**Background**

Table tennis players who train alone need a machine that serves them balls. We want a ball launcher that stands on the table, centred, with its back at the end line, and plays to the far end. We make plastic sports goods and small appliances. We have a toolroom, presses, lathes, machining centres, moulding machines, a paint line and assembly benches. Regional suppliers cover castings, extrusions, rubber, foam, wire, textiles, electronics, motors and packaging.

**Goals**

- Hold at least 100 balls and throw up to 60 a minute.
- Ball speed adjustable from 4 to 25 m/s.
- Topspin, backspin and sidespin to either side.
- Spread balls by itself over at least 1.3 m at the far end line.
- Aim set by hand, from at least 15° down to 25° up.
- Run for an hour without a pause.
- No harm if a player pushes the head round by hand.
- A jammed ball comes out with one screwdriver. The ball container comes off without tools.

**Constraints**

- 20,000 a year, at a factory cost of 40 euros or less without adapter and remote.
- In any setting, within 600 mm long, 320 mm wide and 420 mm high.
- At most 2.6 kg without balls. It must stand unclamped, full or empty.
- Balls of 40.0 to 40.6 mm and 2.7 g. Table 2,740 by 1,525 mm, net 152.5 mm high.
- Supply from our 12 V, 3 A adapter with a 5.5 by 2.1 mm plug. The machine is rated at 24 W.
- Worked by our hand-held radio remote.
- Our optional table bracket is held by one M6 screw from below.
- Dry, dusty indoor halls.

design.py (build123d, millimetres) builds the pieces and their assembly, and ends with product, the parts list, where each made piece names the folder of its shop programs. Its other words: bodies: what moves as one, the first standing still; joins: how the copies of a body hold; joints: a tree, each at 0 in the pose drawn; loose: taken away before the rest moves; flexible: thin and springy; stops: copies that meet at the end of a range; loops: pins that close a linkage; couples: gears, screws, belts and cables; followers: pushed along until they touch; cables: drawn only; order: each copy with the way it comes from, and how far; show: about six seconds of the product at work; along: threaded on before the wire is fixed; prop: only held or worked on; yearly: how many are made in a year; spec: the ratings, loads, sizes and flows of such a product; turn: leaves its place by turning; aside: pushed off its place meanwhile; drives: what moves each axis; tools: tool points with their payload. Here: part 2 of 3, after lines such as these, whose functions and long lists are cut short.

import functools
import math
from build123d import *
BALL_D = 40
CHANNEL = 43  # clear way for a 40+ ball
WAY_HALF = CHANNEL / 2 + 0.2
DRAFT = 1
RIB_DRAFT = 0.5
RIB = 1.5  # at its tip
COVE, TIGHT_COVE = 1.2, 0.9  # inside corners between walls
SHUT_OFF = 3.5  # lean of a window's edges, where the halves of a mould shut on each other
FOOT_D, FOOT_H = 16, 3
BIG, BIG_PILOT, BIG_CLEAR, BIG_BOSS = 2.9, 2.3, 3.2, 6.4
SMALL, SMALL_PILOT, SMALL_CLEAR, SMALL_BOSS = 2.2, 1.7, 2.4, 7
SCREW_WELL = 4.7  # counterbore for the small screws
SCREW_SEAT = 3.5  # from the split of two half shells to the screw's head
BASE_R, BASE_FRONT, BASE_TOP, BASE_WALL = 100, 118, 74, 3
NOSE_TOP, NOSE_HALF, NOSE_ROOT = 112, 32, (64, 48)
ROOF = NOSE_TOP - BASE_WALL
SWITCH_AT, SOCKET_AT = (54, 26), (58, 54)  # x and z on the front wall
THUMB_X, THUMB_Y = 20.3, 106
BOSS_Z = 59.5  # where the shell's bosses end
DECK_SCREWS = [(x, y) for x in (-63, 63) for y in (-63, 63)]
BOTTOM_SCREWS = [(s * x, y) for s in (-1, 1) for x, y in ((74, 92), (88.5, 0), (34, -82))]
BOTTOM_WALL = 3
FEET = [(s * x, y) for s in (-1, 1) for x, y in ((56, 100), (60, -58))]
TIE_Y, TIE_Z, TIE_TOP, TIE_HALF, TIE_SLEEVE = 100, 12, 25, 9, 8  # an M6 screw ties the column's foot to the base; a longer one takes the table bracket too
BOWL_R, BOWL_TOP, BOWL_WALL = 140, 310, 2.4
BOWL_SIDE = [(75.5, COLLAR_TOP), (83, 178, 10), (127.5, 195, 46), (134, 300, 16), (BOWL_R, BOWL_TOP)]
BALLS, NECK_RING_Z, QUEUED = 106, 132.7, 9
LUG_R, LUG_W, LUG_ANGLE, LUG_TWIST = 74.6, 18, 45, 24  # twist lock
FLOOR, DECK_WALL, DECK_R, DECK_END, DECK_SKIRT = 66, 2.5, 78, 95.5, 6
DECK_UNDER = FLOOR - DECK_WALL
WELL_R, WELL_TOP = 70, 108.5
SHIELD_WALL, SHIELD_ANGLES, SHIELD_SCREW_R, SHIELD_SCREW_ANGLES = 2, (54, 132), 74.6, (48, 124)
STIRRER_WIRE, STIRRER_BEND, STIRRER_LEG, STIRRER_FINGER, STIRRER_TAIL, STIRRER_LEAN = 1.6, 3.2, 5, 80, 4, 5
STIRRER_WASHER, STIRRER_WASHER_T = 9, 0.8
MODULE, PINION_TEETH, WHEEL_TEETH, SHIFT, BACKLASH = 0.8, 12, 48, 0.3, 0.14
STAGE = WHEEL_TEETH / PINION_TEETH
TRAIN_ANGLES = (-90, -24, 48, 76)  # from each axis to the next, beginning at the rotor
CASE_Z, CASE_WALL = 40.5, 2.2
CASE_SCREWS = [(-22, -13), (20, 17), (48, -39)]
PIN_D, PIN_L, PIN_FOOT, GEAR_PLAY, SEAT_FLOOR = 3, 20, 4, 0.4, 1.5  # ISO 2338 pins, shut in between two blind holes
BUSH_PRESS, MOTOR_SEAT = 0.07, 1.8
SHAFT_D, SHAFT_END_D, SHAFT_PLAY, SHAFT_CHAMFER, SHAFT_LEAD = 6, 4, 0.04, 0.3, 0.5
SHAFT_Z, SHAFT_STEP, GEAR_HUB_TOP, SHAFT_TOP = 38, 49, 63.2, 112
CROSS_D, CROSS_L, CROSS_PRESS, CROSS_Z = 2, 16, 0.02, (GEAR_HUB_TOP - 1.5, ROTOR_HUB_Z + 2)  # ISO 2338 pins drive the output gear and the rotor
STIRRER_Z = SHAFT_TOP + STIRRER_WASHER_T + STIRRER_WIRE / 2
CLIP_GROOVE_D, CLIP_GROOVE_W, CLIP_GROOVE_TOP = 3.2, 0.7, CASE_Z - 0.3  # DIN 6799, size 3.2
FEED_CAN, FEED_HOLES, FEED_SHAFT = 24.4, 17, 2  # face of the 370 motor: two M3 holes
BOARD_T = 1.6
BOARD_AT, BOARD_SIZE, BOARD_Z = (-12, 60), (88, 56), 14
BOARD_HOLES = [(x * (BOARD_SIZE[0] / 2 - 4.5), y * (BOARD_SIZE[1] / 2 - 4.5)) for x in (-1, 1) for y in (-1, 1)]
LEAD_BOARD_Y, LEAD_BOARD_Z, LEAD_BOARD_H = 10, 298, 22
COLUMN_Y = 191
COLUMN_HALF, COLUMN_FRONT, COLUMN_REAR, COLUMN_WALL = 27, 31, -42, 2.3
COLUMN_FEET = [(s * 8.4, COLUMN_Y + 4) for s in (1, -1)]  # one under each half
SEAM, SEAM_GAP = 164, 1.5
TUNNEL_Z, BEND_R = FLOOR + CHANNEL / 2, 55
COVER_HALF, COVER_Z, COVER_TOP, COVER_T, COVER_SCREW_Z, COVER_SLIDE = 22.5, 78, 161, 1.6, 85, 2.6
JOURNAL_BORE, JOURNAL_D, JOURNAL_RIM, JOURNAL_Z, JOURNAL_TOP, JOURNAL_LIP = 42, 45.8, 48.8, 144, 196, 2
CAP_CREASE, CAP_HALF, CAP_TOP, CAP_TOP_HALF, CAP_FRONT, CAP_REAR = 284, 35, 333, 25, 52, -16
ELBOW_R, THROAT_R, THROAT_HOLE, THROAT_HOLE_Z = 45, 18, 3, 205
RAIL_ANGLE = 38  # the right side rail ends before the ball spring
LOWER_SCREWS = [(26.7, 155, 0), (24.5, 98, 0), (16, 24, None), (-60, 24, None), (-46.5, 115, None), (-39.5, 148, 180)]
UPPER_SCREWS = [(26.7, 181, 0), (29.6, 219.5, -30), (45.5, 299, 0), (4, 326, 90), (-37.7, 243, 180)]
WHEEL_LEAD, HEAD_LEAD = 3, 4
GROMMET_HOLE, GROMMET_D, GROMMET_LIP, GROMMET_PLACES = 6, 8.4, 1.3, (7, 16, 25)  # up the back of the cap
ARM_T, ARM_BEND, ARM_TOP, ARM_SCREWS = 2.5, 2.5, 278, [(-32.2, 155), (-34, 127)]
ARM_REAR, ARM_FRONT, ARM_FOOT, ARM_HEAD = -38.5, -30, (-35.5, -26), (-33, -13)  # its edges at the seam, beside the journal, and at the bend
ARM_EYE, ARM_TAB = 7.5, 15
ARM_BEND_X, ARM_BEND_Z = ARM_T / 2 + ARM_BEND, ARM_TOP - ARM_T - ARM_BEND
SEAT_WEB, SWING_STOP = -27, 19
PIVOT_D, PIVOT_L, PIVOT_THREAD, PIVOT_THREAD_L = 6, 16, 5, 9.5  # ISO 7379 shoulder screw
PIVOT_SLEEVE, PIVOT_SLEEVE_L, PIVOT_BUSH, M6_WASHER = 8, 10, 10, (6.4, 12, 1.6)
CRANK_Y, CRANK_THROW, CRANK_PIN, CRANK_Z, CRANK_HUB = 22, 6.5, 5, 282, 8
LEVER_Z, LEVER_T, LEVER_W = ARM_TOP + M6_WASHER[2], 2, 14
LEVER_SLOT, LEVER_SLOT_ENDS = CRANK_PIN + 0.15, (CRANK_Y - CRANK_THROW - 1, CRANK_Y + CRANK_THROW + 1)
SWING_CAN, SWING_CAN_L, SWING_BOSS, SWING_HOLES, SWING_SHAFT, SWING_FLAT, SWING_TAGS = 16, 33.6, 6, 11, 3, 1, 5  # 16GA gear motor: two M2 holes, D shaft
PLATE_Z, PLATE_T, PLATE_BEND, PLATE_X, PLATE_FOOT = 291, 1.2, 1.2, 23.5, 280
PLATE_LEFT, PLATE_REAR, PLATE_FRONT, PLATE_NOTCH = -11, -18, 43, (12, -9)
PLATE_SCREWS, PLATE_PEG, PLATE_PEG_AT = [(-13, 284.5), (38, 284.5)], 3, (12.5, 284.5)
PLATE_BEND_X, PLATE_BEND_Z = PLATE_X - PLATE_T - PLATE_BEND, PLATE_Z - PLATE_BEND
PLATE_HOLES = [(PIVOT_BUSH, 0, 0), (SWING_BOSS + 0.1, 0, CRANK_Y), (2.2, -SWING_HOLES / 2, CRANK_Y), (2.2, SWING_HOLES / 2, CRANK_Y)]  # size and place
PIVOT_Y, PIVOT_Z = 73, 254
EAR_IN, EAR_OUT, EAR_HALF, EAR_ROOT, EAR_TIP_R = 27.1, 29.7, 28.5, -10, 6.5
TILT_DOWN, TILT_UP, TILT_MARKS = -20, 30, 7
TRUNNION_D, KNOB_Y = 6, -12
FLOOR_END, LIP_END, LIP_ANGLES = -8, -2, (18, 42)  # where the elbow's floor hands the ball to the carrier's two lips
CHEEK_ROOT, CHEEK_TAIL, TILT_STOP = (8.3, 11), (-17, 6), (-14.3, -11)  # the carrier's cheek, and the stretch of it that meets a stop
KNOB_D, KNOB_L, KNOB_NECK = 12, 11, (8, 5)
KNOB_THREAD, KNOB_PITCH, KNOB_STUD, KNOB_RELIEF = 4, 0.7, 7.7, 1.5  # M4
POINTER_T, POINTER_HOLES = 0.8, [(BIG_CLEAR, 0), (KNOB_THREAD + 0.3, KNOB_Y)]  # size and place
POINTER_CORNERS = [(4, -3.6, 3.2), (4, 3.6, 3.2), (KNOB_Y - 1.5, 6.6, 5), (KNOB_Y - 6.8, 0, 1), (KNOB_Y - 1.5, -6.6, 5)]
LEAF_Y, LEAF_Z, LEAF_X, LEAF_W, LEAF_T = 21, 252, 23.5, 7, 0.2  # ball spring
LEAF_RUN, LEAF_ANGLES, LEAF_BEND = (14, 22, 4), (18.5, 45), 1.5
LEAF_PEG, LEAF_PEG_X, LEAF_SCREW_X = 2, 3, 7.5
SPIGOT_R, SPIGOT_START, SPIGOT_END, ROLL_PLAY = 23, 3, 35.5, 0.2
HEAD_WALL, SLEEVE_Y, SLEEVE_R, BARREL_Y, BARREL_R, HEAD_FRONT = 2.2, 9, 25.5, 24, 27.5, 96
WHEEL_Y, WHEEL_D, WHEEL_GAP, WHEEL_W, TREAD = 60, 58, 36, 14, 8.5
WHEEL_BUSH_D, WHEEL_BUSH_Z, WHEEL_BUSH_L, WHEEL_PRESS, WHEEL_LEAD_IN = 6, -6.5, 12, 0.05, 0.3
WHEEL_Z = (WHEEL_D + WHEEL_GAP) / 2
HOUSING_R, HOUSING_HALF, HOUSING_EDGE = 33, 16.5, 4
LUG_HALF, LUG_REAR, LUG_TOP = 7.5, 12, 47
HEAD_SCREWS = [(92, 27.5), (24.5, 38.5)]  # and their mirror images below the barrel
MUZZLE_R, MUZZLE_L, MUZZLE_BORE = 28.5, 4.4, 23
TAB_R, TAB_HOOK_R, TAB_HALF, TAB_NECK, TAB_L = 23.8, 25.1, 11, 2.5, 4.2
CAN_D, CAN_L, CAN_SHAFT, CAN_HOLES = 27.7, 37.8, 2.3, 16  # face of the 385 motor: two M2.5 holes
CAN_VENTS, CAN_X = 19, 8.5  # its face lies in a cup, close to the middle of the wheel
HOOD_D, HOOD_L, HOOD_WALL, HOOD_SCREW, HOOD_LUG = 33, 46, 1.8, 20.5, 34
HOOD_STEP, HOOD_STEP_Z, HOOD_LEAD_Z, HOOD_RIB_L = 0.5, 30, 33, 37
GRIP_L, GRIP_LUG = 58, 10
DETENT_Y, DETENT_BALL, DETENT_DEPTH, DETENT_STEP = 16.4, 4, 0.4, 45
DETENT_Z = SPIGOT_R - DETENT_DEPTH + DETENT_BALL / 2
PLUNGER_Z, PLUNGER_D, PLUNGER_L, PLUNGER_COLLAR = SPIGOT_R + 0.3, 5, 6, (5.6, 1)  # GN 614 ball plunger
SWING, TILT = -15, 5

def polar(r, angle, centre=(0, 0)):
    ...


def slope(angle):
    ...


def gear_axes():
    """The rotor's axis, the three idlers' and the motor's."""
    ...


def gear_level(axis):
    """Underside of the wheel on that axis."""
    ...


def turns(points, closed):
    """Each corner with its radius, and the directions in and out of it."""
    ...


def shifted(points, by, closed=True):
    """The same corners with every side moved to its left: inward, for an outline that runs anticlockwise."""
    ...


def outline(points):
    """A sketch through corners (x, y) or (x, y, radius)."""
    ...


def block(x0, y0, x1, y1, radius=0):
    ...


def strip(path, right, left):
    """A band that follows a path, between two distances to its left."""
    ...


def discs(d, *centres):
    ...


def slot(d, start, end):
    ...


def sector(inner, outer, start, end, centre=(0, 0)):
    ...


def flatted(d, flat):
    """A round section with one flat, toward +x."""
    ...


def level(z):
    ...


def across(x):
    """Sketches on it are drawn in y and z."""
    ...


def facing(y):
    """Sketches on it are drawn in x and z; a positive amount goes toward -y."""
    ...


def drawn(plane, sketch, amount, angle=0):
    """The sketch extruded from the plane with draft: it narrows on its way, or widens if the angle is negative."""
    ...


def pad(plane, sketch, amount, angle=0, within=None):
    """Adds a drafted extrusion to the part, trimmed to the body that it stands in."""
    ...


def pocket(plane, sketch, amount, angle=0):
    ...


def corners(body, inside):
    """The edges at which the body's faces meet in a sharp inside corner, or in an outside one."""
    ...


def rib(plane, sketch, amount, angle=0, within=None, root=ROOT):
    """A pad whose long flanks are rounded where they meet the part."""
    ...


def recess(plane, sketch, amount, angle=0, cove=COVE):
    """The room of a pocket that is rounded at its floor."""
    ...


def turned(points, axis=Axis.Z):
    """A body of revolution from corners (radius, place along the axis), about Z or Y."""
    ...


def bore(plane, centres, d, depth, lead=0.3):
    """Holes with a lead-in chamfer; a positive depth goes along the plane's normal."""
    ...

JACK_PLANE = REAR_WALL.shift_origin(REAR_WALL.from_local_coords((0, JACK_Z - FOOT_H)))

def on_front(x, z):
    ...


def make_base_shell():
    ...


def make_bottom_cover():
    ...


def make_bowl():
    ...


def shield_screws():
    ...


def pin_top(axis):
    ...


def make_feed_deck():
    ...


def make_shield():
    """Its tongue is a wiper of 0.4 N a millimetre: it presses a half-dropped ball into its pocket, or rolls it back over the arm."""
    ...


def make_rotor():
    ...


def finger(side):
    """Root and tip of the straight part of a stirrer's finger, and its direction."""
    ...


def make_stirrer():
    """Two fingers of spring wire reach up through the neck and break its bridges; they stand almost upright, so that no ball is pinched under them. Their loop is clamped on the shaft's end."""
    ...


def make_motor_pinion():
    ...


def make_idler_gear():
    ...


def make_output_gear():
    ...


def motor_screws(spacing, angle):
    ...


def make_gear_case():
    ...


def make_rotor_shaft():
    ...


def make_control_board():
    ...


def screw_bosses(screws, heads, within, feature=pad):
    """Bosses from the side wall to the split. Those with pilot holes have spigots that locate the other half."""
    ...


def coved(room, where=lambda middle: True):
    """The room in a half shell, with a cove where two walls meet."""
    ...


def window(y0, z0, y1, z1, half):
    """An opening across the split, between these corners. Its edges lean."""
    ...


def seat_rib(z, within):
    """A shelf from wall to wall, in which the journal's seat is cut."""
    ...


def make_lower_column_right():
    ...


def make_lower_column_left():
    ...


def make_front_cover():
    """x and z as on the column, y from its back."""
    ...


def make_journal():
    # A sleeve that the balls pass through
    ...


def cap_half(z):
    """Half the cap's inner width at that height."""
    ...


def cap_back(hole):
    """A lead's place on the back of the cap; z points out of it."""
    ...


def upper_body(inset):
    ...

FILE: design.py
def upper_room():
    """Coved behind the cap's front wall, and along that wall and the ears."""
    room, front = upper_body(COLUMN_WALL), CAP_FRONT - COLUMN_WALL - CAP_HALF * slope(DRAFT)
    return coved(room, lambda middle: middle.Y < front) & coved(room, lambda middle: middle.Y > CAP_FRONT or middle.Y > front and middle.Z > PIVOT_Z)


def between_ears():
    return window(PIVOT_Y + EAR_ROOT - 0.3 - EAR_IN * slope(SHUT_OFF), PIVOT_Z - 40, PIVOT_Y + 20, PIVOT_Z + 40, EAR_IN)


def tilt_marks():
    """Seven ticks that the pointer is read by."""
    step = (TILT_UP - TILT_DOWN) / (TILT_MARKS - 1)
    ticks = [Pos(PIVOT_Y, PIVOT_Z) * Rot(Z=180 + TILT_DOWN + k * step) * block(18.4, -0.4, 20.8, 0.4) for k in range(TILT_MARKS)]
    return drawn(across(EAR_OUT), ticks[0] + ticks[1:], -0.3)


def tilt_stop(angle):
    """A lug inside the ear, which the cheek's flank meets at that tilt."""
    (root, high), (tail, low), side = CHEEK_ROOT, CHEEK_TAIL, -math.copysign(1, angle)
    face = [Vector(y, side * (low + (high - low) * (y - tail) / (root - tail) + 0.08)).rotate(Axis.Z, angle) + Vector(PIVOT_Y, PIVOT_Z) for y in TILT_STOP]
    return outline([(p.X, p.Y) for p in face + [p + Vector(-1.5, side * 7) for p in face[::-1]]])


def arm_way():
    """What the swing arm sweeps in the turret's two shelves; its flank meets their ends."""
    flank = [(ARM_T / 2 / math.cos(math.radians(SWING_STOP)) - y * slope(SWING_STOP), y) for y in (COLUMN_REAR, -20)]
    between_stops = drawn(level(SEAM), outline([(0, COLUMN_REAR), *flank, (0, -20)]), JOURNAL_TOP - SEAM)
    return window(ARM_REAR - 0.8, SEAM, SEAT_WEB, JOURNAL_TOP, 20) & between_stops


def upper_column(left):
    inside, half, pivot = upper_body(COLUMN_WALL / 2), WAY_HALF, (PIVOT_Y, PIVOT_Z)
    way = [(0, JOURNAL_TOP + 0.5), (0, PIVOT_Z, ELBOW_R), (PIVOT_Y + EAR_ROOT - 2, PIVOT_Z)]
    with BuildPart() as shell:
        add(upper_body(0))
        add([upper_room(), between_ears()], mode=Mode.SUBTRACT)
        # The elbow and its side rail
        rib(across(0), strip(way, half, half + RIB), 38, -RIB_DRAFT, inside)
        rib(across(0), strip(way[:2] + [(PIVOT_Y + FLOOR_END, PIVOT_Z)], -half - RIB, -half), 38, -RIB_DRAFT, inside)
        if left:
            rib(across(half), strip(way[:2] + [(PIVOT_Y - 20, PIVOT_Z)], -1, 1), 12, -DRAFT, inside)
        else:
            turn = (0, PIVOT_Z - ELBOW_R + ELBOW_R * slope(RAIL_ANGLE / 2), ELBOW_R)
            rib(across(half), strip([way[0], turn, polar(ELBOW_R * slope(RAIL_ANGLE / 2), 90 - RAIL_ANGLE, turn)], -1, 1), 12, -DRAFT, inside)
            # Seat of the ball spring
            pad(across(LEAF_X), discs(5.4, (LEAF_Y, LEAF_Z)) + slot(2, (LEAF_Y - 6, LEAF_Z), (LEAF_Y + 5, LEAF_Z)), 10, -RIB_DRAFT, inside)
            pad(across(LEAF_X), discs(LEAF_PEG - 0.2, (LEAF_Y - LEAF_SCREW_X + LEAF_PEG_X, LEAF_Z)), -1.2, 5)
            bore(across(LEAF_X), [(LEAF_Y, LEAF_Z)], SMALL_PILOT, 6.8, 0.2)
            # Bosses and peg for the motor plate
            pad(across(PLATE_X), discs(BIG_BOSS, *PLATE_SCREWS) + discs(PLATE_PEG + 1, PLATE_PEG_AT) + slot(RIB, *PLATE_SCREWS), 12, -RIB_DRAFT, inside)
            pad(across(PLATE_X), discs(PLATE_PEG - 0.05, PLATE_PEG_AT), -2, 5)
            bore(across(PLATE_X), PLATE_SCREWS, BIG_PILOT, 9)
        # Bearing on the journal: two shelves, and a web between them behind it
        seat = JOURNAL_TOP - JOURNAL_LIP - 1.4
        seat_rib(seat, inside)
        rib(across(0), block(SEAT_WEB, SEAM + SEAM_GAP + 1, SEAT_WEB + RIB, seat), 38, -RIB_DRAFT, inside)
        pocket(level(SEAM), discs(JOURNAL_D + 0.4), JOURNAL_TOP - SEAM - 1)
        add(arm_way(), mode=Mode.SUBTRACT)
        # Groove for the lead board, with a flared mouth
        groove = lambda grown: block(LEAD_BOARD_Y - BOARD_T - grown, LEAD_BOARD_Z - grown, LEAD_BOARD_Y + grown, LEAD_BOARD_Z + LEAD_BOARD_H + grown)
        pad(across(20.5), groove(1.8) - groove(0.2), 12, -RIB_DRAFT, inside)
        pocket(across(20.5), groove(1), 1.2, 35)
        pocket(facing(COLUMN_FRONT + 1), discs(THROAT_HOLE, (0, THROAT_HOLE_Z)), COLUMN_WALL + 2)
        for k in range(len(GROMMET_PLACES)):
            pocket(cap_back(k).offset(1), discs(GROMMET_HOLE), -COLUMN_WALL - 2)
        # The pivot and its stops; on the left the clamp slot
        for angle in (TILT_DOWN, TILT_UP):
            pad(across(SPIGOT_R + 0.3), tilt_stop(angle), 6, -RIB_DRAFT, inside)
        bore(across(EAR_IN), [pivot], TRUNNION_D + 0.2, 3, 0.5)
        if left:
            with BuildSketch(across(EAR_IN)):
                SlotArc(Edge.make_three_point_arc(*(polar(KNOB_Y, a, pivot) for a in (TILT_DOWN - 3, 0, TILT_UP + 3))), 4.3)
            extrude(amount=3, mode=Mode.SUBTRACT)
            add(tilt_marks(), mode=Mode.SUBTRACT)
        screw_bosses(UPPER_SCREWS, left, inside)
        if left:
            mirror(about=Plane.YZ, mode=Mode.REPLACE)
    return shell.part


def make_upper_column_right():
    return upper_column(False)


def make_upper_column_left():
    return upper_column(True)


def arm_post():
    """The upright of the swing arm in y and z, from the rear end of its bend round to the front end."""
    (foot_rear, foot_front), (head_rear, head_front), (y, z) = ARM_FOOT, ARM_HEAD, ARM_SCREWS[1]
    rear = [(head_rear, ARM_BEND_Z), (head_rear, 237, 5), (ARM_REAR, 226, 5), (ARM_REAR, 155, 3), (foot_rear, 152, 3), (foot_rear, 142, 5), (y - 6, z - 5, 4)]
    return rear + [(y + 4, z - 5, 4), (foot_front, 141, 5), (foot_front, 160, 3), (ARM_FRONT, SEAM, 3), (ARM_FRONT, 207, 10), (head_front, 267, 5), (head_front, ARM_BEND_Z)]


def arm_tab():
    """Its bent-over top in x and y, from the front end of the bend round the eye on the swing axis."""
    (rear, front), throat = ARM_HEAD, ARM_BEND_X + 3
    return [(ARM_BEND_X, front), (throat, front, 2.5), (throat, -ARM_EYE, 2.5), (-ARM_EYE, -ARM_EYE, 7), (-ARM_EYE, ARM_EYE, 7), (ARM_TAB, ARM_EYE, 7), (ARM_TAB, rear, 3), (ARM_BEND_X, rear)]


def make_swing_arm():
    """Screwed to the lower column, it reaches round the elbow and carries the turret's upper pivot and the swing lever."""
    with BuildPart() as arm:
        pad(across(-ARM_T / 2), outline(arm_post()), ARM_T)
        pad(facing(ARM_HEAD[1]), sector(ARM_BEND, ARM_BEND + ARM_T, 90, 180, (ARM_BEND_X, ARM_BEND_Z)), ARM_HEAD[1] - ARM_HEAD[0])
        pad(level(ARM_TOP), outline(arm_tab()), -ARM_T)
        pocket(across(-ARM_T / 2), discs(BIG_CLEAR, *ARM_SCREWS), ARM_T)
        pocket(level(ARM_TOP), discs(PIVOT_THREAD + 0.1), -ARM_T)
    return arm.part


def lever_corners():
    half = LEVER_W / 2
    return [(x, y, half - 1) for x, y in ((-half, -half), (half, -half), (half, LEVER_SLOT_ENDS[1] + half), (-half, LEVER_SLOT_ENDS[1] + half))]


def make_swing_lever():
    """The crank pin works in its slot. A wave washer holds it on the arm up to 0.3 N m, so that the head can be aimed by hand."""
    with BuildPart() as lever:
        extrude(outline(lever_corners()), LEVER_T)
        pocket(level(0), discs(PIVOT_D + 0.1) + slot(LEVER_SLOT, *((0, y) for y in LEVER_SLOT_ENDS)), LEVER_T)
    return lever.part


def make_crank():
    # Its bore is that of the gear motor's 3 mm D shaft; the lever below keeps it on the flat
    with BuildPart() as crank:
        pad(level(0), slot(8, (0, 0), (CRANK_THROW, 0)), 3, 2)
        pad(level(0), discs(6.6), CRANK_HUB, DRAFT)
        pad(level(0), discs(CRANK_PIN, (CRANK_THROW, 0)), LEVER_Z - 0.5 - CRANK_Z)
        chamfer(crank.edges().group_by(Axis.Z)[0], 0.4)
        pocket(level(3), discs(2.2, (CRANK_THROW, 0)), -4.4, DRAFT)
        pocket(level(0), flatted(SWING_SHAFT - 0.06, SWING_FLAT - 0.03), CRANK_HUB)
    return crank.part


def plate_top():
    """Its rear corner is cut away where the leads rise to the lead board."""
    x, y = PLATE_NOTCH
    return [(PLATE_BEND_X, PLATE_FRONT), (PLATE_LEFT, PLATE_FRONT, 8), (PLATE_LEFT, y, 8), (x, y, 4), (x, PLATE_REAR, 4), (PLATE_BEND_X, PLATE_REAR)]


def plate_flange():
    return [(PLATE_REAR, PLATE_BEND_Z), (PLATE_REAR, PLATE_FOOT, 2), (PLATE_FRONT, PLATE_FOOT, 2), (PLATE_FRONT, PLATE_BEND_Z)]


def make_motor_plate():
    """Carries the swing motor and the bush of the upper pivot; its flange is screwed to the right half of the cap."""
    with BuildPart() as plate:
        pad(level(PLATE_Z), outline(plate_top()), PLATE_T)
        pad(facing(PLATE_FRONT), sector(PLATE_BEND, PLATE_BEND + PLATE_T, 0, 90, (PLATE_BEND_X, PLATE_BEND_Z)), PLATE_FRONT - PLATE_REAR)
        pad(across(PLATE_X), outline(plate_flange()), -PLATE_T)
        for d, x, y in PLATE_HOLES:
            pocket(level(PLATE_Z), discs(d, (x, y)), PLATE_T)
        pocket(across(PLATE_X), discs(BIG_CLEAR, *PLATE_SCREWS) + discs(PLATE_PEG, PLATE_PEG_AT), -PLATE_T)
    return plate.part


def lead_board_corners():
    low, high = (cap_half(LEAD_BOARD_Z + h) - 0.3 for h in (0, LEAD_BOARD_H))
    return [(-low, 0), (low, 0), (high, LEAD_BOARD_H), (-high, LEAD_BOARD_H)]


def make_lead_board():
    with BuildPart() as board:
        extrude(outline(lead_board_corners()), BOARD_T)
    return board.part


def make_ball_spring():
    """A leaf that leans into the ball way and lets one ball pass at a time; x runs along it from its rear end."""
    kink = (LEAF_RUN[0], LEAF_T / 2)
    crest = polar(LEAF_RUN[1], LEAF_ANGLES[0], kink)
    path = [(0, LEAF_T / 2), (*kink, LEAF_BEND + LEAF_T / 2), (*crest, LEAF_BEND + LEAF_T / 2), polar(LEAF_RUN[2], LEAF_ANGLES[0] - LEAF_ANGLES[1], crest)]
    with BuildPart() as leaf:
        pad(facing(LEAF_W / 2), strip(path, -LEAF_T / 2, LEAF_T / 2), LEAF_W)
        pocket(level(0), discs(LEAF_PEG, (LEAF_PEG_X, 0)) + discs(SMALL_CLEAR, (LEAF_SCREW_X, 0)), LEAF_T)
    return leaf.part


# The head, about the tilt pivot


def make_carrier():
    r, clear, flange, collar = SPIGOT_R, JOURNAL_BORE / 2, BARREL_R - HEAD_WALL - 0.3, SLEEVE_Y - ROLL_PLAY
    (root, high), (tail, low) = CHEEK_ROOT, CHEEK_TAIL
    cheek = [(root, -high), (root + 0.2, 0), (root, high), (tail, low, 3), (tail - 0.2, 0), (tail, -low, 3)]
    with BuildPart() as carrier:
        add(turned([(clear + 0.9, SPIGOT_START), (r, SPIGOT_START), (r, collar - 2.4), (EAR_IN - 0.6, collar - 2.15), (EAR_IN - 0.6, collar - 0.25), (r, collar), (r, BARREL_Y + 0.1), (flange, BARREL_Y + 0.25), (flange, BARREL_Y + 2.2), (r, BARREL_Y + 2.4),
                    (r, SPIGOT_END - 0.5), (r - 0.5, SPIGOT_END), (clear + 0.3, SPIGOT_END), (clear, SLEEVE_Y), (clear + 0.1, SPIGOT_START + 1.6)], Axis.Y))
        for s in (-1, 1):
            pad(across(s * (EAR_IN - 0.1)), outline(cheek), -s * 4.4, -DRAFT)
            pad(across(s * (EAR_IN - 0.1)), discs(TRUNNION_D), s * (EAR_OUT - EAR_IN + 0.1))
            bore(across(s * EAR_OUT), [(0, 0)], BIG_PILOT, -s * 7.2)
        # The cheeks' inner faces lean out for their core
        pocket(level(-15), outline([(-22.5, SPIGOT_START + 3), (-23.1, KNOB_Y - 6), (23.1, KNOB_Y - 6), (22.5, SPIGOT_START + 3)]) - block(-30, SPIGOT_START, 30, 10), 30)
        pocket(across(0.1 - EAR_IN), discs(5, (KNOB_Y, 0)), 5)
        # Two lips reach back over the elbow's floor, so that a ball climbs 35 degrees at most at either end of the tilt
        for start in (270 - LIP_ANGLES[1], 270 + LIP_ANGLES[0]):
            pad(facing(SPIGOT_START + 1.6), sector(clear + 0.1, r - 0.1, start, start + LIP_ANGLES[1] - LIP_ANGLES[0]), SPIGOT_START + 1.6 - LIP_END, DRAFT)
        # Stop lug and detent notches of the roll
        pad(level(r - 1), block(-2.5, BARREL_Y + 1, 2.5, BARREL_Y + 7.9), flange - r + 0.85)
        for angle in range(0, 181, DETENT_STEP):
            pocket(facing(DETENT_Y + 3), discs(DETENT_BALL + 0.4, polar(DETENT_Z + 0.2, angle)), 6)
    return carrier.part


def make_pointer():
    """Washer of the tilt knob; its tip shows the setting."""
    with BuildPart() as pointer:
        extrude(outline(POINTER_CORNERS), POINTER_T)
        for d, x in POINTER_HOLES:
            pocket(level(0), discs(d, (x, 0)), POINTER_T)
    return pointer.part


def knob_profile():
    """Radius and height, from the tip of the stud to the top of the grip."""
    r, neck, top, core = KNOB_D / 2, KNOB_NECK[0] / 2, KNOB_NECK[1] + KNOB_L, KNOB_THREAD / 2 - 0.5
    return [(core, -KNOB_STUD), (KNOB_THREAD / 2, 0.5 - KNOB_STUD), (KNOB_THREAD / 2, -KNOB_RELIEF), (core, -KNOB_RELIEF), (core, 0), (neck, 0), (neck, KNOB_NECK[1], 0.2),
            (r - 0.8, KNOB_NECK[1]), (r, KNOB_NECK[1] + 0.8), (r, top - 1), (r - 1, top)]


def make_tilt_knob():
    with BuildPart() as knob:
        add(turned([(0, -KNOB_STUD), *knob_profile(), (0, KNOB_NECK[1] + KNOB_L)]))
    return knob.part


@functools.cache
def head_body(inset):
    """Barrel, wheel housings and lugs of one half; with an inset, the room inside."""
    r, wall = HOUSING_R - inset, inset == HEAD_WALL
    if wall:
        barrel = [(0, SLEEVE_Y - 1), (SPIGOT_R + ROLL_PLAY, SLEEVE_Y - 1), (SPIGOT_R + ROLL_PLAY, BARREL_Y), (BARREL_R - inset, BARREL_Y + 0.15), (BARREL_R - inset, HEAD_FRONT - inset - 0.2), (MUZZLE_BORE, HEAD_FRONT - inset), (MUZZLE_BORE, HEAD_FRONT + 5), (0, HEAD_FRONT + 5)]
    elif inset:
        barrel = [(0, BARREL_Y), (BARREL_R - inset, BARREL_Y), (BARREL_R - inset, HEAD_FRONT - inset), (0, HEAD_FRONT - inset)]
    else:
        ring = lambda y: [(BARREL_R, y), (BARREL_R + 1.8, y + 0.3, 1), (BARREL_R + 1.8, y + 3.2, 1), (BARREL_R, y + 3.5)]
        barrel = [(0, SLEEVE_Y), (SPIGOT_R, SLEEVE_Y), (SLEEVE_R, SLEEVE_Y + 0.15), (SLEEVE_R, BARREL_Y - 2.5), *ring(BARREL_Y - 2.6)[1:], *ring(HEAD_FRONT - 15), (BARREL_R, HEAD_FRONT - 0.2), (MUZZLE_BORE, HEAD_FRONT), (0, HEAD_FRONT)]
    with BuildPart() as body:
        pad(across(0), slot(2 * r, (WHEEL_Y, -WHEEL_Z), (WHEEL_Y, WHEEL_Z)), HOUSING_HALF - inset, 1.5)
        fillet(body.edges().group_by(Axis.X)[-1], HOUSING_EDGE - inset)
        add(turned(barrel, Axis.Y) & drawn(across(0), block(0, -50, 120, 50), 50))
        if not inset:
            fillet(corners(body.part, inside=True).filter_by(Axis.Y), COVE)
        for s in (-1, 1):
            floor = SLEEVE_R + 0.2 if inset else 15
            step = [(BARREL_Y + 0.3, s * floor), (BARREL_Y + 0.3, s * 15)] if inset else []
            lug = [(LUG_REAR + inset, s * floor), *step, (WHEEL_Y, s * 15), (WHEEL_Y, s * (LUG_TOP - inset)), (LUG_REAR + inset, s * (LUG_TOP - inset), 10 - inset)]
            add((recess if wall else drawn)(across(0), outline(lug), LUG_HALF - inset, 1.5))
        if not wall:
            pad(across(0), block(HEAD_FRONT - 8.2 + inset, -31.8 + inset, HEAD_FRONT - 0.3 - inset, 31.8 - inset, 2), HOUSING_HALF + 1.5 - inset, 1.5)
    return body.part


def head_screws():
    return [(y, s * z, None) for y, z in HEAD_SCREWS for s in (-1, 1)]


def hood_pilots(left):
    return [(WHEEL_Y + s * HOOD_SCREW, z) for s in (-1, 1) for z in ((-WHEEL_Z, WHEEL_Z) if left else (-WHEEL_Z,))]


def motor_cup(left):
    """The room in which a wheel motor stands."""
    mouth = CAN_D + 0.2 + 2 * HOUSING_HALF * slope(RIB_DRAFT)
    return recess(across(CAN_X + HOUSING_HALF), discs(mouth, (WHEEL_Y, WHEEL_Z if left else -WHEEL_Z)), -HOUSING_HALF, RIB_DRAFT, TIGHT_COVE)


def head_half(left):
    """The left half carries the upper motor and the grip, the right half the lower motor."""
    inside, wall_x, motor_z = head_body(HEAD_WALL / 2), HOUSING_HALF - HEAD_WALL, WHEEL_Z if left else -WHEEL_Z
    hoods = hood_pilots(left)
    with BuildPart() as shell:
        add(head_body(0))
        add(head_body(HEAD_WALL), mode=Mode.SUBTRACT)
        # Front bearing on the carrier, roll stop, ball rail, and the notch for the muzzle ring's tab
        rib(across(0), block(SPIGOT_END - 3, -27, SPIGOT_END - 1.4, 27), 30, -RIB_DRAFT, inside)
        pad(across(SPIGOT_R - 1), block(BARREL_Y + 2.8, -7.5, SPIGOT_END - 2, -2.5), 5, 0, inside)
        pocket(facing(SPIGOT_END), discs(2 * (SPIGOT_R + ROLL_PLAY)), SPIGOT_END - BARREL_Y)
        rib(across(CHANNEL / 2), block(SPIGOT_END + 1, -1, HEAD_FRONT - TAB_L - 0.5, 1), 6, -DRAFT, inside)
        pocket(facing(HEAD_FRONT), discs(2 * TAB_R + 0.3) & block(0, -TAB_HALF - 0.15, 30, TAB_HALF + 0.15), TAB_NECK)
        # Half of the pocket for the detent's plunger
        side, end = PLUNGER_D / 2, PLUNGER_Z + PLUNGER_L + 0.1
        frame = block(LUG_REAR + 1, SLEEVE_R - 0.5, DETENT_Y + side + RIB, end + RIB) - block(LUG_REAR, SLEEVE_R - 1, DETENT_Y + side + 0.1, end)
        pad(across(0), frame, LUG_HALF - 1, -RIB_DRAFT)
        pad(across(side - 0.5), block(DETENT_Y - 0.8, SLEEVE_R - 0.5, DETENT_Y + 0.8, end + 0.5), LUG_HALF - side - 0.5)
        pocket(level(SPIGOT_R - 1), discs(PLUNGER_D + 0.05, (0, DETENT_Y)), end - SPIGOT_R + 1)
        pocket(level(PLUNGER_Z + PLUNGER_COLLAR[1]), discs(PLUNGER_COLLAR[0] + 0.2, (0, DETENT_Y)), -2)
        # Motor cup with two vents that the wheel fans, and bosses for the covers
        pad(across(wall_x - 5.5), discs(5.2, *hoods), 6, -RIB_DRAFT)
        bore(across(HOUSING_HALF), hoods, SMALL_PILOT, -HEAD_WALL - 5.5, 0.2)
        rib(across(CAN_X - HEAD_WALL), discs(CAN_D + 2 * HEAD_WALL, (WHEEL_Y, motor_z)), HOUSING_HALF - CAN_X + 1, -RIB_DRAFT, root=COVE)
        add(motor_cup(left), mode=Mode.SUBTRACT)
        pocket(across(CAN_X), Pos(WHEEL_Y, motor_z) * (discs(10.1) + discs(2.7, *motor_screws(CAN_HOLES, 0)) + discs(4.5, *motor_screws(CAN_VENTS, 90))), -HEAD_WALL)
        screw_bosses(head_screws(), left, inside)
        if left:
            mirror(about=Plane.YZ, mode=Mode.REPLACE)
    return shell.part


def make_head_right():
    return head_half(False)


def make_head_left():
    return head_half(True)


def make_muzzle_ring():
    """A hooked tab on each side lies behind the front wall of that half. Its ticks stand at the detent's steps."""
    inner = TAB_R - 1.4
    tab = turned([(inner + 0.1, -TAB_L), (TAB_HOOK_R, -TAB_L), (TAB_HOOK_R, -TAB_NECK), (TAB_R, -TAB_NECK), (TAB_R, 1), (MUZZLE_BORE + 0.3, 2.5), (inner, 0)])
    with BuildPart() as ring:
        add(turned([(MUZZLE_BORE, 0), (MUZZLE_R, 0), (MUZZLE_R - 0.15, MUZZLE_L, 0.8), (MUZZLE_BORE + 0.2, MUZZLE_L, 0.5)]))
        pad(level(3), block(-30, -TAB_HALF, 30, TAB_HALF), -TAB_L - 3, RIB_DRAFT, tab)
        with BuildSketch(level(MUZZLE_L)):
            with PolarLocations((MUZZLE_R + MUZZLE_BORE) / 2, 360 // DETENT_STEP):
                Rectangle(3, 1)
        extrude(amount=-0.3, mode=Mode.SUBTRACT)
    return ring.part


def hood_screws():
    return [(s * HOOD_SCREW, 0) for s in (-1, 1)]


def hood_wells():
    return drawn(level(2.5), discs(SCREW_WELL, *hood_screws()), HOOD_L, -RIB_DRAFT)


def hood_foot():
    return HOOD_D + 2 * HOOD_L * slope(DRAFT)


def hood_body(length, lug, motor):
    """A motor's cover is stepped, and has a rib above and a wider one below, for its lead."""
    foot = hood_foot() / 2
    with BuildPart() as body:
        pad(level(0), discs(2 * foot), length, DRAFT)
        fillet(body.edges().group_by(Axis.Z)[-1], 2)
        pad(level(0), slot(8.4, *hood_screws()), lug, RIB_DRAFT)
        if motor:
            pad(level(0), discs(2 * (foot + HOOD_STEP)), HOOD_STEP_Z, DRAFT)
            pad(level(0), block(-1.3, 0, 1.3, foot + 2), lug, DRAFT)
            pad(level(0), block(-4, -foot - 2.2, 4, 0, 1.5), HOOD_RIB_L, DRAFT)
    return body.part


def hood_room(length):
    return recess(level(0), discs(hood_foot() - 2 * HOOD_WALL), length - HOOD_WALL, DRAFT, TIGHT_COVE)


def lead_slot():
    half = WHEEL_LEAD / 2 + 0.1
    return drawn(facing(-13), outline([(-half - 0.3, 0), (half + 0.3, 0), (half, HOOD_LEAD_Z + half, 1.4), (-half, HOOD_LEAD_Z + half, 1.4)]), 40, -RIB_DRAFT)


def hood(length, lug, motor):
    with BuildPart() as cover:
        add(hood_body(length, lug, motor))
        add(hood_room(length), mode=Mode.SUBTRACT)
        add(hood_wells(), mode=Mode.SUBTRACT)
        pocket(level(0), discs(SMALL_CLEAR, *hood_screws()), 3)
        if motor:
            # The lower rib is slotted from the foot: the cover slides on past the finished lead, and the motor's air leaves there
            add(lead_slot(), mode=Mode.SUBTRACT)
    return cover.part


def make_motor_cover():
    return hood(HOOD_L, HOOD_LUG, motor=True)


def make_roll_grip():
    """A plain cover on the left of the lower wheel, by which the head is rolled."""
    return hood(GRIP_L, GRIP_LUG, motor=False)


def make_wheel_bush():
    """Knurled and moulded into the hub; it is pressed onto the motor's shaft. z points to the motor."""
    with BuildPart() as bush:
        pad(level(WHEEL_BUSH_Z), discs(WHEEL_BUSH_D), WHEEL_BUSH_L)
        bore(level(WHEEL_BUSH_Z + WHEEL_BUSH_L), [(0, 0)], CAN_SHAFT - WHEEL_PRESS, -WHEEL_BUSH_L, WHEEL_LEAD_IN)
    return bush.part


def make_wheel_hub():
    # Spoked web and a flange for the tread; the rim runs round the motor's cup
    rim, half, bush, low, high = WHEEL_D / 2 - TREAD, WHEEL_W / 2, WHEEL_BUSH_D / 2, WHEEL_BUSH_Z, WHEEL_BUSH_Z + WHEEL_BUSH_L
    with BuildPart() as hub:
        add(turned([(bush, low), (bush + 1.8, low), (bush + 1.9, -1, COVE), (rim - 2.2, -1, COVE), (rim - 2, -half), (rim + 1.5, -half), (rim + 1.5, 1.4 - half), (rim, 1.4 - half), (rim - 0.12, half - 0.5), (rim - 0.6, half), (rim - 2, half),
                    (rim - 2.2, 1, COVE), (bush + 1.9, 1, COVE), (bush + 1.8, high), (bush, high)]))
        for k in range(6):
            pad(level(1), Rot(Z=60 * k) * block(bush + 1, -0.7, rim - 1.5, 0.7), 2.4, DRAFT)
    return hub.part


def make_tread():
    """Sponge that gives 1.7 mm to a ball at 30 N. It is foamed onto the hub: at full speed a loose ring would lift off."""
    rim, low, high = WHEEL_D / 2 - TREAD, 1.4 - WHEEL_W / 2, WHEEL_W / 2 - 1.4
    with BuildPart() as tread:
        add(turned([(rim - 1, low), (WHEEL_D / 2, low, 1.2), (WHEEL_D / 2, high, 1.2), (rim - 1, high)]))
        add(make_wheel_hub(), mode=Mode.SUBTRACT)
    return tread.part


# Bought parts, to their catalogue sizes


def make_screw(d, length, tapping):
    """Pan head with a cross recess."""
    head, high = {2: (4, 1.6), 2.2: (4.2, 1.8), 2.5: (5, 2.1), 2.9: (5.5, 2.4), 3: (5.6, 2.4), 6: (12, 4.6)}[d]
    tip = [(d / 10, -length), (d / 2, 0.8 * d - length)] if tapping else [(0.38 * d, -length), (d / 2, 0.12 * d - length)]
    with BuildPart() as screw:
        add(turned([(0, -length), *tip, (d / 2, 0), (head / 2, 0), (head / 2, high * 0.5), (head / 3, high), (0, high)]))
        pocket(level(high), block(-d / 2.4, -0.3, d / 2.4, 0.3) + block(-0.3, -d / 2.4, 0.3, d / 2.4), -high * 0.6)
    return screw.part


def make_sleeve(inner, outer, length):
    return drawn(level(0), discs(outer) - discs(inner), length)


def make_nut(d, flats, high):
    with BuildPart() as nut:
        with BuildSketch():
            RegularPolygon(flats / 2, 6, major_radius=False)
            Circle(d / 2, mode=Mode.SUBTRACT)
        extrude(amount=high)
    return nut.part

def make_insert(d, length):
    return drawn(level(0), discs(d + 1) - discs(d), -length)


def make_pin(d, length):
    r, c = d / 2, d / 10
    return turned([(0, 0), (r - c, 0), (r, c), (r, length - c), (r - c, length), (0, length)])


def make_pivot_bolt():
    """Its shoulder stands on z = 0."""
    r, thread = PIVOT_D / 2 - 0.02, PIVOT_THREAD / 2
    with BuildPart() as bolt:
        add(turned([(0, -PIVOT_THREAD_L), (thread - 0.5, -PIVOT_THREAD_L), (thread, 0.5 - PIVOT_THREAD_L), (thread, 0), (r, 0), (r, PIVOT_L), (5, PIVOT_L), (5, PIVOT_L + 4), (4.5, PIVOT_L + 4.5), (0, PIVOT_L + 4.5)]))
        with BuildSketch(level(PIVOT_L + 4.5)):
            RegularPolygon(1.5, 6, major_radius=False)
        extrude(amount=-2.5, mode=Mode.SUBTRACT)
    return bolt.part


def make_pivot_bush():
    """Its flange stands on z = 0."""
    inner, outer = PIVOT_SLEEVE / 2 + 0.03, PIVOT_BUSH / 2
    return turned([(inner, -4.5), (outer - 0.3, -4.5), (outer, -4), (outer, 0), (7.5, 0), (7.5, 1), (inner, 1)])


def make_plunger():
    (collar, high), r, inner = PLUNGER_COLLAR, PLUNGER_D / 2, DETENT_BALL / 2 + 0.03
    return turned([(inner, 0), (collar / 2, 0), (collar / 2, high), (r, high), (r, PLUNGER_L), (0, PLUNGER_L), (0, PLUNGER_L - 0.5), (inner, PLUNGER_L - 0.5)])


def make_clip():
    return drawn(level(0), discs(7) - discs(3.2) - block(0, -1.1, 5, 1.1), 0.6)


def make_foot():
    return turned([(0, 0), (0, -FOOT_H), (6.7, -FOOT_H), (FOOT_D / 2, 0)])


def make_motor(d, length, boss, shaft, holes, screw, tags=9):
    """A can behind its face at z = 0, with a pilot, two tapped holes and two solder tags."""
    with BuildPart() as motor:
        add(turned([(0, -length - 1), (3.2, -length - 1), (3.2, -length), (d / 2, -length, 0.8), (d / 2, 0, 1), (boss[0] / 2, 0), (boss[0] / 2, boss[1]), (0, boss[1])]))
        pocket(level(boss[1]), discs(shaft + 0.06), -boss[1] - 10)
        pocket(level(0), discs(screw, *motor_screws(holes, 0)), -4.5)
        for s in (-1, 1):
            pad(level(-length), block(-1.2, s * tags - 0.2, 1.2, s * tags + 0.2), -2)
    return motor.part


def make_motor_shaft(d, length, flat=None):
    with BuildPart() as shaft:
        add(turned([(0, -10), (d / 2, -10), (d / 2, length - 0.2), (d / 2 - 0.2, length), (0, length)]))
        if flat:
            pocket(level(length), block(flat, -d, d, d), 2 - length)
    return shaft.part


def make_grommet():
    clear, neck, lip, back = HEAD_LEAD / 2, GROMMET_HOLE / 2, GROMMET_D / 2, -COLUMN_WALL
    return turned([(clear, back - GROMMET_LIP), (lip, back - GROMMET_LIP, 1), (lip, back), (neck, back), (neck, 0), (lip, 0), (lip, GROMMET_LIP, 1), (clear, GROMMET_LIP)])


def make_cable_tie(lead):
    return make_sleeve(lead, lead + 2.2, 2.5)


def make_supply_socket():
    return turned([(0, -13), (3.25, -13), (3.25, -8), (4, -8), (4, 0), (5, 0), (5, 2), (2.75, 2), (2.75, -7.5), (0, -7.5)])


def make_supply_plug():
    return turned([(0, -9.5), (2.75, -9.5), (2.75, 0), (4.4, 0), (4.4, 11, 1), (3.2, 12.5), (2.6, 19), (0, 19)])


def make_switch():
    with BuildPart() as switch:
        pad(level(0), block(-9.5, -6.35, 9.5, 6.35), -11)
        pad(level(-11), block(-3.9, -2.4, -3.1, 2.4) + block(3.1, -2.4, 3.9, 2.4), -6)
        pad(level(0), block(-10.5, -7.5, 10.5, 7.5, 1), 2)
        pad(facing(5), outline([(-8, 2), (8, 2), (8.3, 5), (0, 3.1), (-8, 2.6)]), 10)
    return switch.part


def make_lead_socket():
    return turned([(0, -13), (4, -13), (4, -10), (6, -10), (6, 0), (7.5, 0), (7.5, 2), (4.5, 2), (4.5, -6), (0, -6)])


def make_lead_plug():
    return turned([(0, -8), (4.5, -8), (4.5, 0), (6, 0), (6, 12, 1.5), (3.6, 15), (3, 21), (0, 21)])


def make_thumb_screw():
    with BuildPart() as screw:
        add(turned([(0, -8), (1.2, -8), (1.5, -7.7), (1.5, 0), (3.5, 0), (3.5, 2), (5, 2), (5, 11.3), (4.3, 12), (0, 12)]))
        pocket(level(2), discs(1.4, *(polar(5.2, 30 * k) for k in range(12))), 10)
    return screw.part


def make_ball(d):
    with BuildPart() as ball:
        Sphere(d / 2)
    return ball.part


@functools.cache
def heap():
    """Centres of the balls in the bowl: a ring in the neck, and the rest where each comes to rest when it is dropped."""
    side = [(r, z) for spot, radius, into, out in turns(shifted(BOWL_SIDE, BOWL_WALL + BALL_D / 2, False), False) for r, z in bend_points(spot, radius, into, out)]
    balls = [(*polar(BALL_D / 2 / math.sin(math.pi / 8), 22.5 + 45 * k), NECK_RING_Z) for k in range(8)]
    fingers = [(tuple(root + Vector(Z=STIRRER_Z)), tuple(up)) for root, _, up in map(finger, (-1, 1))]

    def on_finger(spot, root, up):
        along = min(max(sum((s - r) * u for s, r, u in zip(spot, root, up)), 0), STIRRER_FINGER + STIRRER_BEND)
        return [r + u * along for r, u in zip(root, up)]

    def obstacles(spot, near):
        """Other balls, the stirrer's fingers and its screw, each with the room that a ball's centre keeps from it."""
        return [*((ball, BALL_D) for ball in near), *((on_finger(spot, *line), BALL_D / 2 + STIRRER_WIRE) for line in fingers), ((0, 0, STIRRER_Z), BALL_D / 2 + 5)]

    def free(spot, near):
        for other, room in obstacles(spot, near):
            if (gap := math.dist(spot, other)) < room:
                spot = [o + (s - o) * room / gap for s, o in zip(spot, other)]
        r = math.hypot(*spot[:2])
        (r0, z0), (r1, z1) = next(pair for pair in zip(side, side[1:]) if pair[1][1] > spot[2] or pair[1] == side[-1])
        run = math.hypot(r1 - r0, z1 - z0)
        deep = max(((r - r0) * (z1 - z0) - (spot[2] - z0) * (r1 - r0)) / run, 0) / run
        return [*(v * (1 - deep * (z1 - z0) / r) for v in spot[:2]), spot[2] + deep * (r1 - r0)]

    def dropped(x, y):
        spot = [x, y, max([b[2] + BALL_D for b in balls if math.dist(b[:2], (x, y)) < BALL_D] + [230])]
        for step, count in ((3, 70), (1, 25), (0.1, 10), (0, 12)):
            for _ in range(count):
                near = [b for b in balls if math.dist(b, spot) < BALL_D + 8]
                spot[2] -= step
                for _ in range(5):
                    spot = free(spot, near)
        return spot

    for k in range(BALLS - len(balls)):
        starts = (polar(110 * math.sqrt((n + 0.5) / 14), 137.5 * (n + 14 * k)) for n in range(14))
        spots = [spot for spot in (dropped(*start) for start in starts) if spot[2] > NECK_RING_Z and all(math.dist(spot, other) > room - 0.02 for other, room in obstacles(spot, balls))]
        balls.append(tuple(min(spots, key=lambda spot: spot[2])))
    return balls


def bend_points(spot, radius, into, out):
    """Points along a rounded corner."""
    if not radius:
        return [(spot.X, spot.Y)]
    reach = radius * slope(abs(into.get_angle(out)) / 2)
    arc = Edge.make_tangent_arc(spot - into * reach, into, spot + out * reach)
    return [tuple(arc @ (k / 24))[:2] for k in range(25)]


# Places

COLUMN = Pos(Y=COLUMN_Y)
SWUNG = COLUMN * Rot(Z=SWING)
TILTED = SWUNG * Pos(0, PIVOT_Y, PIVOT_Z) * Rot(X=TILT)
FLIP = Rot(Y=180)
AXES = gear_axes()
FEED_MOTOR = Pos(*AXES[4], CASE_Z) * Rot(Z=TRAIN_ANGLES[3])
SWING_MOTOR = SWUNG * Pos(0, CRANK_Y, PLATE_Z + PLATE_T) * Rot(Z=90) * FLIP
CRANK_TURN = math.degrees(math.acos(CRANK_Y * math.sin(math.radians(SWING)) / CRANK_THROW))
CRANK = SWUNG * Pos(0, CRANK_Y, CRANK_Z) * Rot(Z=CRANK_TURN - SWING)
SOCKET, SWITCH, JACK = on_front(*SOCKET_AT).location, on_front(*SWITCH_AT).location, JACK_PLANE.location
BOARD, LEAD_BOARD = Pos(*BOARD_AT, BOARD_Z), SWUNG * Pos(0, LEAD_BOARD_Y, LEAD_BOARD_Z) * Rot(X=90)


def sideways(side, x, y, z):
    """A place whose z points to that side, x out from the split, and whose y points up."""
    return Plane((side * x, y, z), x_dir=(0, side, 0), z_dir=(side, 0, 0)).location


WHEELS = [TILTED * sideways(-1, 0, WHEEL_Y, WHEEL_Z), TILTED * sideways(1, 0, WHEEL_Y, -WHEEL_Z)]
HOODS = [wheel * Pos(Z=HOUSING_HALF) for wheel in (*WHEELS, TILTED * sideways(-1, 0, WHEEL_Y, -WHEEL_Z))]
CANS = [wheel * Pos(Z=CAN_X) * FLIP for wheel in WHEELS]
GROMMETS = [SWUNG * cap_back(k).location for k in range(len(GROMMET_PLACES))]
BEHIND_GROMMET, BEHIND_SLOT = Pos(Z=-COLUMN_WALL - GROMMET_LIP) * FLIP, Pos(0, HOOD_WALL + 0.2 - HOOD_D / 2, HOOD_LEAD_Z) * Rot(X=-90)
LEAF = SWUNG * Plane((LEAF_X, LEAF_Y - LEAF_SCREW_X, LEAF_Z), x_dir=(0, 1, 0), z_dir=(-1, 0, 0)).location


def gear_place(axis):
    """A gear on its axis, turned so that its pinion meshes with the wheel before it."""
    turn = 0
    for angle in TRAIN_ANGLES[:axis]:
        turn = angle + 180 + 180 / PINION_TEETH - (turn - angle) * STAGE
    return Pos(*AXES[axis], gear_level(min(axis, 3))) * Rot(Z=turn)


def at(place, *point):
    return list((place * Pos(*point)).position)


def way(place, *direction):
    return [b - a for a, b in zip(at(place, 0, 0, 0), at(place, *direction))]


@functools.cache
def ball_way():
    """The middle of the way from the base's window to beyond the muzzle."""
    rise = [*((y, FLOOR - 0.2 + BALL_D / 2) for y in (-90, -80)), *bend_points(Vector(0, TUNNEL_Z), BEND_R, Vector(1, 0), Vector(0, 1))]
    elbow = [*bend_points(Vector(0, PIVOT_Z), ELBOW_R, Vector(0, 1), Vector(1, 0)), (PIVOT_Y, PIVOT_Z)]
    spots = [*(at(COLUMN, 0, *p) for p in rise), *(at(SWUNG, 0, *p) for p in elbow), at(TILTED, 0, HEAD_FRONT + BALL_D, 0)]
    return Wire.make_polygon([Vector(*spot) for spot in spots], close=False)


@functools.cache
def queue():
    """How far along the way each waiting ball lies, from the lowest; the highest stands at the pivot, and the one after it is in the wheels."""
    length = ball_way().length
    pivot, nip = length - HEAD_FRONT - BALL_D, math.sqrt(((WHEEL_D + BALL_D) / 2) ** 2 - WHEEL_Z**2)
    marks = [pivot + 1.5]
    while len(marks) < QUEUED - 1:
        s = marks[0] - BALL_D
        for _ in range(4):
            s -= BALL_D - (ball_way() @ (s / length) - ball_way() @ (marks[0] / length)).length
        marks.insert(0, s)
    return [s / length for s in marks + [pivot + WHEEL_Y - nip]]


def copies(name, first, last):
    return [f"{name}-{k}" for k in range(first, last + 1)]


if __name__ == "__main__":
    big, small, pivot = make_screw(BIG, 9.5, True), make_screw(SMALL, 9.5, True), make_screw(BIG, 6.5, True)
    m3_short, m3_long, m25, m2 = make_screw(3, 5, False), make_screw(3, 8, False), make_screw(2.5, 5, False), make_screw(2, 4, False)
    idler, pin, foot, ball = make_idler_gear(), make_pin(PIN_D, PIN_L), make_foot(), make_ball(BALL_D)
    thumb, m3_insert, cross_pin = make_thumb_screw(), make_insert(3, 6), make_pin(CROSS_D, CROSS_L)
    m6_washer, large_washer = make_sleeve(*M6_WASHER), make_sleeve(3.2, STIRRER_WASHER, STIRRER_WASHER_T)
    grommet, tie = make_grommet(), make_cable_tie(WHEEL_LEAD)
    bush, hub, tread, motor_cover = make_wheel_bush(), make_wheel_hub(), make_tread(), make_motor_cover()
    wheel_motor, wheel_shaft = make_motor(CAN_D, CAN_L, (10, 2.5), CAN_SHAFT, CAN_HOLES, 2.5), make_motor_shaft(CAN_SHAFT, 18)
    assembly = Compound(children=[
        Location() * make_base_shell(),  # Base shell-1
        Location() * make_bottom_cover(),  # Bottom cover-1
        Rot(Z=LUG_ANGLE) * make_bowl(),  # Bowl-1
        Location() * make_feed_deck(),  # Feed deck-1
        Location() * make_shield(),  # Shield-1
        Location() * make_rotor(),  # Rotor-1
        Pos(Z=STIRRER_Z) * make_stirrer(),  # Stirrer-1
        *[Pos(Z=z) * large_washer for z in (SHAFT_TOP, STIRRER_Z + STIRRER_WIRE / 2)],  # Stirrer washer
        Location() * make_rotor_shaft(),  # Rotor shaft-1
        *[Pos(0, CROSS_L / 2, z) * Rot(X=90) * cross_pin for z in CROSS_Z],  # Cross pin
        Pos(Z=DECK_UNDER) * make_sleeve(SHAFT_D, 10, 8),  # Upper bush-1
        Pos(Z=SHAFT_STEP - 6) * make_sleeve(SHAFT_END_D, 8, 6),  # Lower bush-1
        Pos(Z=CLIP_GROOVE_TOP - 0.65) * make_clip(),  # Shaft clip-1
        gear_place(0) * make_output_gear(),  # Output gear-1
        *[gear_place(k) * idler for k in (1, 3)],  # Acetal gear
        gear_place(2) * idler,  # Nylon gear-1
        gear_place(4) * make_motor_pinion(),  # Motor pinion-1
        *[Pos(*AXES[k], pin_top(k) - PIN_L) * pin for k in (1, 2, 3)],  # Gear pin
        Location() * make_gear_case(),  # Gear case-1
        FEED_MOTOR * make_motor(FEED_CAN, 30.8, (6.4, 1.7), FEED_SHAFT, FEED_HOLES, 3),  # Feed motor-1
        FEED_MOTOR * make_motor_shaft(FEED_SHAFT, 10.5),  # Feed motor shaft-1
        BOARD * make_control_board(),  # Control board-1
        JACK * make_supply_socket(),  # Supply socket-1
        JACK * Pos(Z=-BASE_WALL - 4.2) * make_nut(8, 13, 4),  # Supply socket nut-1
        JACK * Pos(Z=2) * make_supply_plug(),  # Supply plug-1
        SWITCH * make_switch(),  # Power switch-1
        SOCKET * make_lead_socket(),  # Lead socket-1
        SOCKET * Pos(Z=-BASE_WALL - 6) * make_nut(12, 18, 6),  # Lead socket nut-1
        SOCKET * Pos(Z=2) * make_lead_plug(),  # Lead plug-1
        Pos(0, TIE_Y, TIE_Z - BOTTOM_WALL) * FLIP * make_screw(6, 12, False),  # Tie screw-1
        Pos(0, TIE_Y, TIE_Z - BOTTOM_WALL) * make_sleeve(6.2, TIE_SLEEVE, 2 * BOTTOM_WALL),  # Tie sleeve-1
        Pos(0, TIE_Y, TIE_Z + BOTTOM_WALL) * make_nut(6, 10, 5.2),  # Tie nut-1
        *[Pos(x, y, FOOT_H) * foot for x, y in FEET + COLUMN_FEET],  # Foot
        COLUMN * make_lower_column_right(),  # Lower column right-1
        COLUMN * make_lower_column_left(),  # Lower column left-1
        COLUMN * Pos(Y=COLUMN_FRONT) * make_front_cover(),  # Front cover-1
        COLUMN * Pos(0, COLUMN_FRONT - COLUMN_WALL - 0.2, COVER_SCREW_Z) * Rot(X=90) * make_nut(3, 5.5, 2.4),  # Cover nut-1
        *[Pos(s * THUMB_X, THUMB_Y, ROOF) * m3_insert for s in (1, -1)],  # Column insert
        *[Pos(s * THUMB_X, THUMB_Y, NOSE_TOP) * thumb for s in (1, -1)],  # Thumb screw
        COLUMN * make_journal(),  # Journal-1
        COLUMN * make_swing_arm(),  # Swing arm-1
        COLUMN * Pos(Z=ARM_TOP) * m6_washer,  # Friction washer-1
        COLUMN * Pos(Z=LEVER_Z) * make_swing_lever(),  # Swing lever-1
        COLUMN * Pos(Z=LEVER_Z + LEVER_T) * make_sleeve(*M6_WASHER[:2], 0.5),  # Wave washer-1
        COLUMN * Pos(Z=ARM_TOP + PIVOT_L - PIVOT_SLEEVE_L - M6_WASHER[2]) * m6_washer,  # Thrust washer-1
        COLUMN * Pos(Z=ARM_TOP + PIVOT_L - PIVOT_SLEEVE_L) * make_sleeve(PIVOT_D + 0.05, PIVOT_SLEEVE, PIVOT_SLEEVE_L),  # Pivot sleeve-1
        COLUMN * Pos(Z=ARM_TOP) * make_pivot_bolt(),  # Pivot bolt-1
        COLUMN * Pos(Z=ARM_TOP - ARM_T) * FLIP * make_nut(PIVOT_THREAD, 8, 6.2),  # Pivot nut-1
        SWUNG * Pos(Z=PLATE_Z + PLATE_T) * make_pivot_bush(),  # Pivot bush-1
        SWUNG * make_upper_column_right(),  # Upper column right-1
        SWUNG * make_upper_column_left(),  # Upper column left-1
        SWUNG * make_motor_plate(),  # Motor plate-1
        SWING_MOTOR * make_motor(SWING_CAN, SWING_CAN_L, (SWING_BOSS, 1.5), SWING_SHAFT, SWING_HOLES, 2, SWING_TAGS),  # Swing motor-1
        CRANK * Pos(Z=PLATE_Z + PLATE_T - CRANK_Z) * Rot(X=180) * make_motor_shaft(SWING_SHAFT, 10, SWING_FLAT),  # Swing motor shaft-1
        CRANK * make_crank(),  # Crank-1
        LEAD_BOARD * make_lead_board(),  # Lead board-1
        *[place * grommet for place in GROMMETS],  # Grommet
        GROMMETS[0] * BEHIND_GROMMET * make_cable_tie(HEAD_LEAD),  # Head lead tie-1
        *[hood * BEHIND_SLOT * tie for hood in HOODS[:2]],  # Lead tie
        *[place * BEHIND_GROMMET * tie for place in GROMMETS[1:]],  # Lead tie
        LEAF * make_ball_spring(),  # Ball spring-1
        LEAF * Pos(LEAF_SCREW_X, 0, LEAF_T) * make_screw(SMALL, 6.5, True),  # Spring screw-1
        TILTED * make_carrier(),  # Carrier-1
        TILTED * sideways(-1, EAR_IN - 0.1, KNOB_Y, 0) * make_insert(4, 4),  # Knob insert-1
        TILTED * sideways(-1, EAR_OUT, 0, 0) * Rot(Z=180) * make_pointer(),  # Pointer-1
        TILTED * sideways(-1, EAR_OUT + POINTER_T, KNOB_Y, 0) * make_tilt_knob(),  # Tilt knob-1
        *[TILTED * sideways(s, EAR_OUT + t, 0, 0) * pivot for s, t in ((-1, POINTER_T), (1, 0.5))],  # Pivot screw
        TILTED * sideways(1, EAR_OUT, 0, 0) * make_sleeve(3.2, 7, 0.5),  # Washer-1
        TILTED * make_head_right(),  # Head right-1
        TILTED * make_head_left(),  # Head left-1
        TILTED * Pos(Y=HEAD_FRONT) * Rot(X=-90) * make_muzzle_ring(),  # Muzzle ring-1
        TILTED * Pos(0, DETENT_Y, DETENT_Z) * make_ball(DETENT_BALL),  # Detent ball-1
        TILTED * Pos(0, DETENT_Y, PLUNGER_Z) * make_plunger(),  # Detent plunger-1
        *[place * wheel_motor for place in CANS],  # Wheel motor
        *[place * wheel_shaft for place in CANS],  # Wheel motor shaft
        *[place * bush for place in WHEELS],  # Wheel bush
        *[place * hub for place in WHEELS],  # Wheel hub
        *[place * tread for place in WHEELS],  # Tread
        *[place * motor_cover for place in HOODS[:2]],  # Motor cover
        HOODS[2] * make_roll_grip(),  # Roll grip-1
        *[Pos(x, y, BOSS_Z - DECK_WALL) * FLIP * big for x, y in DECK_SCREWS + BOTTOM_SCREWS],  # Base screw
        *[Pos(x, y, CASE_Z) * FLIP * big for x, y in CASE_SCREWS],  # Base screw
        *[BOARD * Pos(x, y, BOARD_T) * big for x, y in BOARD_HOLES],  # Base screw
        *[COLUMN * sideways(-1, ARM_T / 2, y, z) * big for y, z in ARM_SCREWS],  # Base screw
        *[SWUNG * sideways(-1, PLATE_T - PLATE_X, y, z) * big for y, z in PLATE_SCREWS],  # Base screw
        *[Pos(x, y, WELL_TOP + SHIELD_WALL) * small for x, y in shield_screws()],  # Shell screw
        *[place * sideways(-1, SCREW_SEAT, y, z) * small for place, screws in ((COLUMN, LOWER_SCREWS), (SWUNG, UPPER_SCREWS), (TILTED, head_screws())) for y, z, _ in screws],  # Shell screw
        *[place * Pos(x, y, 2.5) * small for place in HOODS for x, y in hood_screws()],  # Shell screw
        *[FEED_MOTOR * Pos(x, y, MOTOR_SEAT) * m3_short for x, y in motor_screws(FEED_HOLES, 0)],  # Gear motor screw
        *[SWING_MOTOR * Pos(x, y, PLATE_T) * m2 for x, y in motor_screws(SWING_HOLES, 0)],  # Swing motor screw
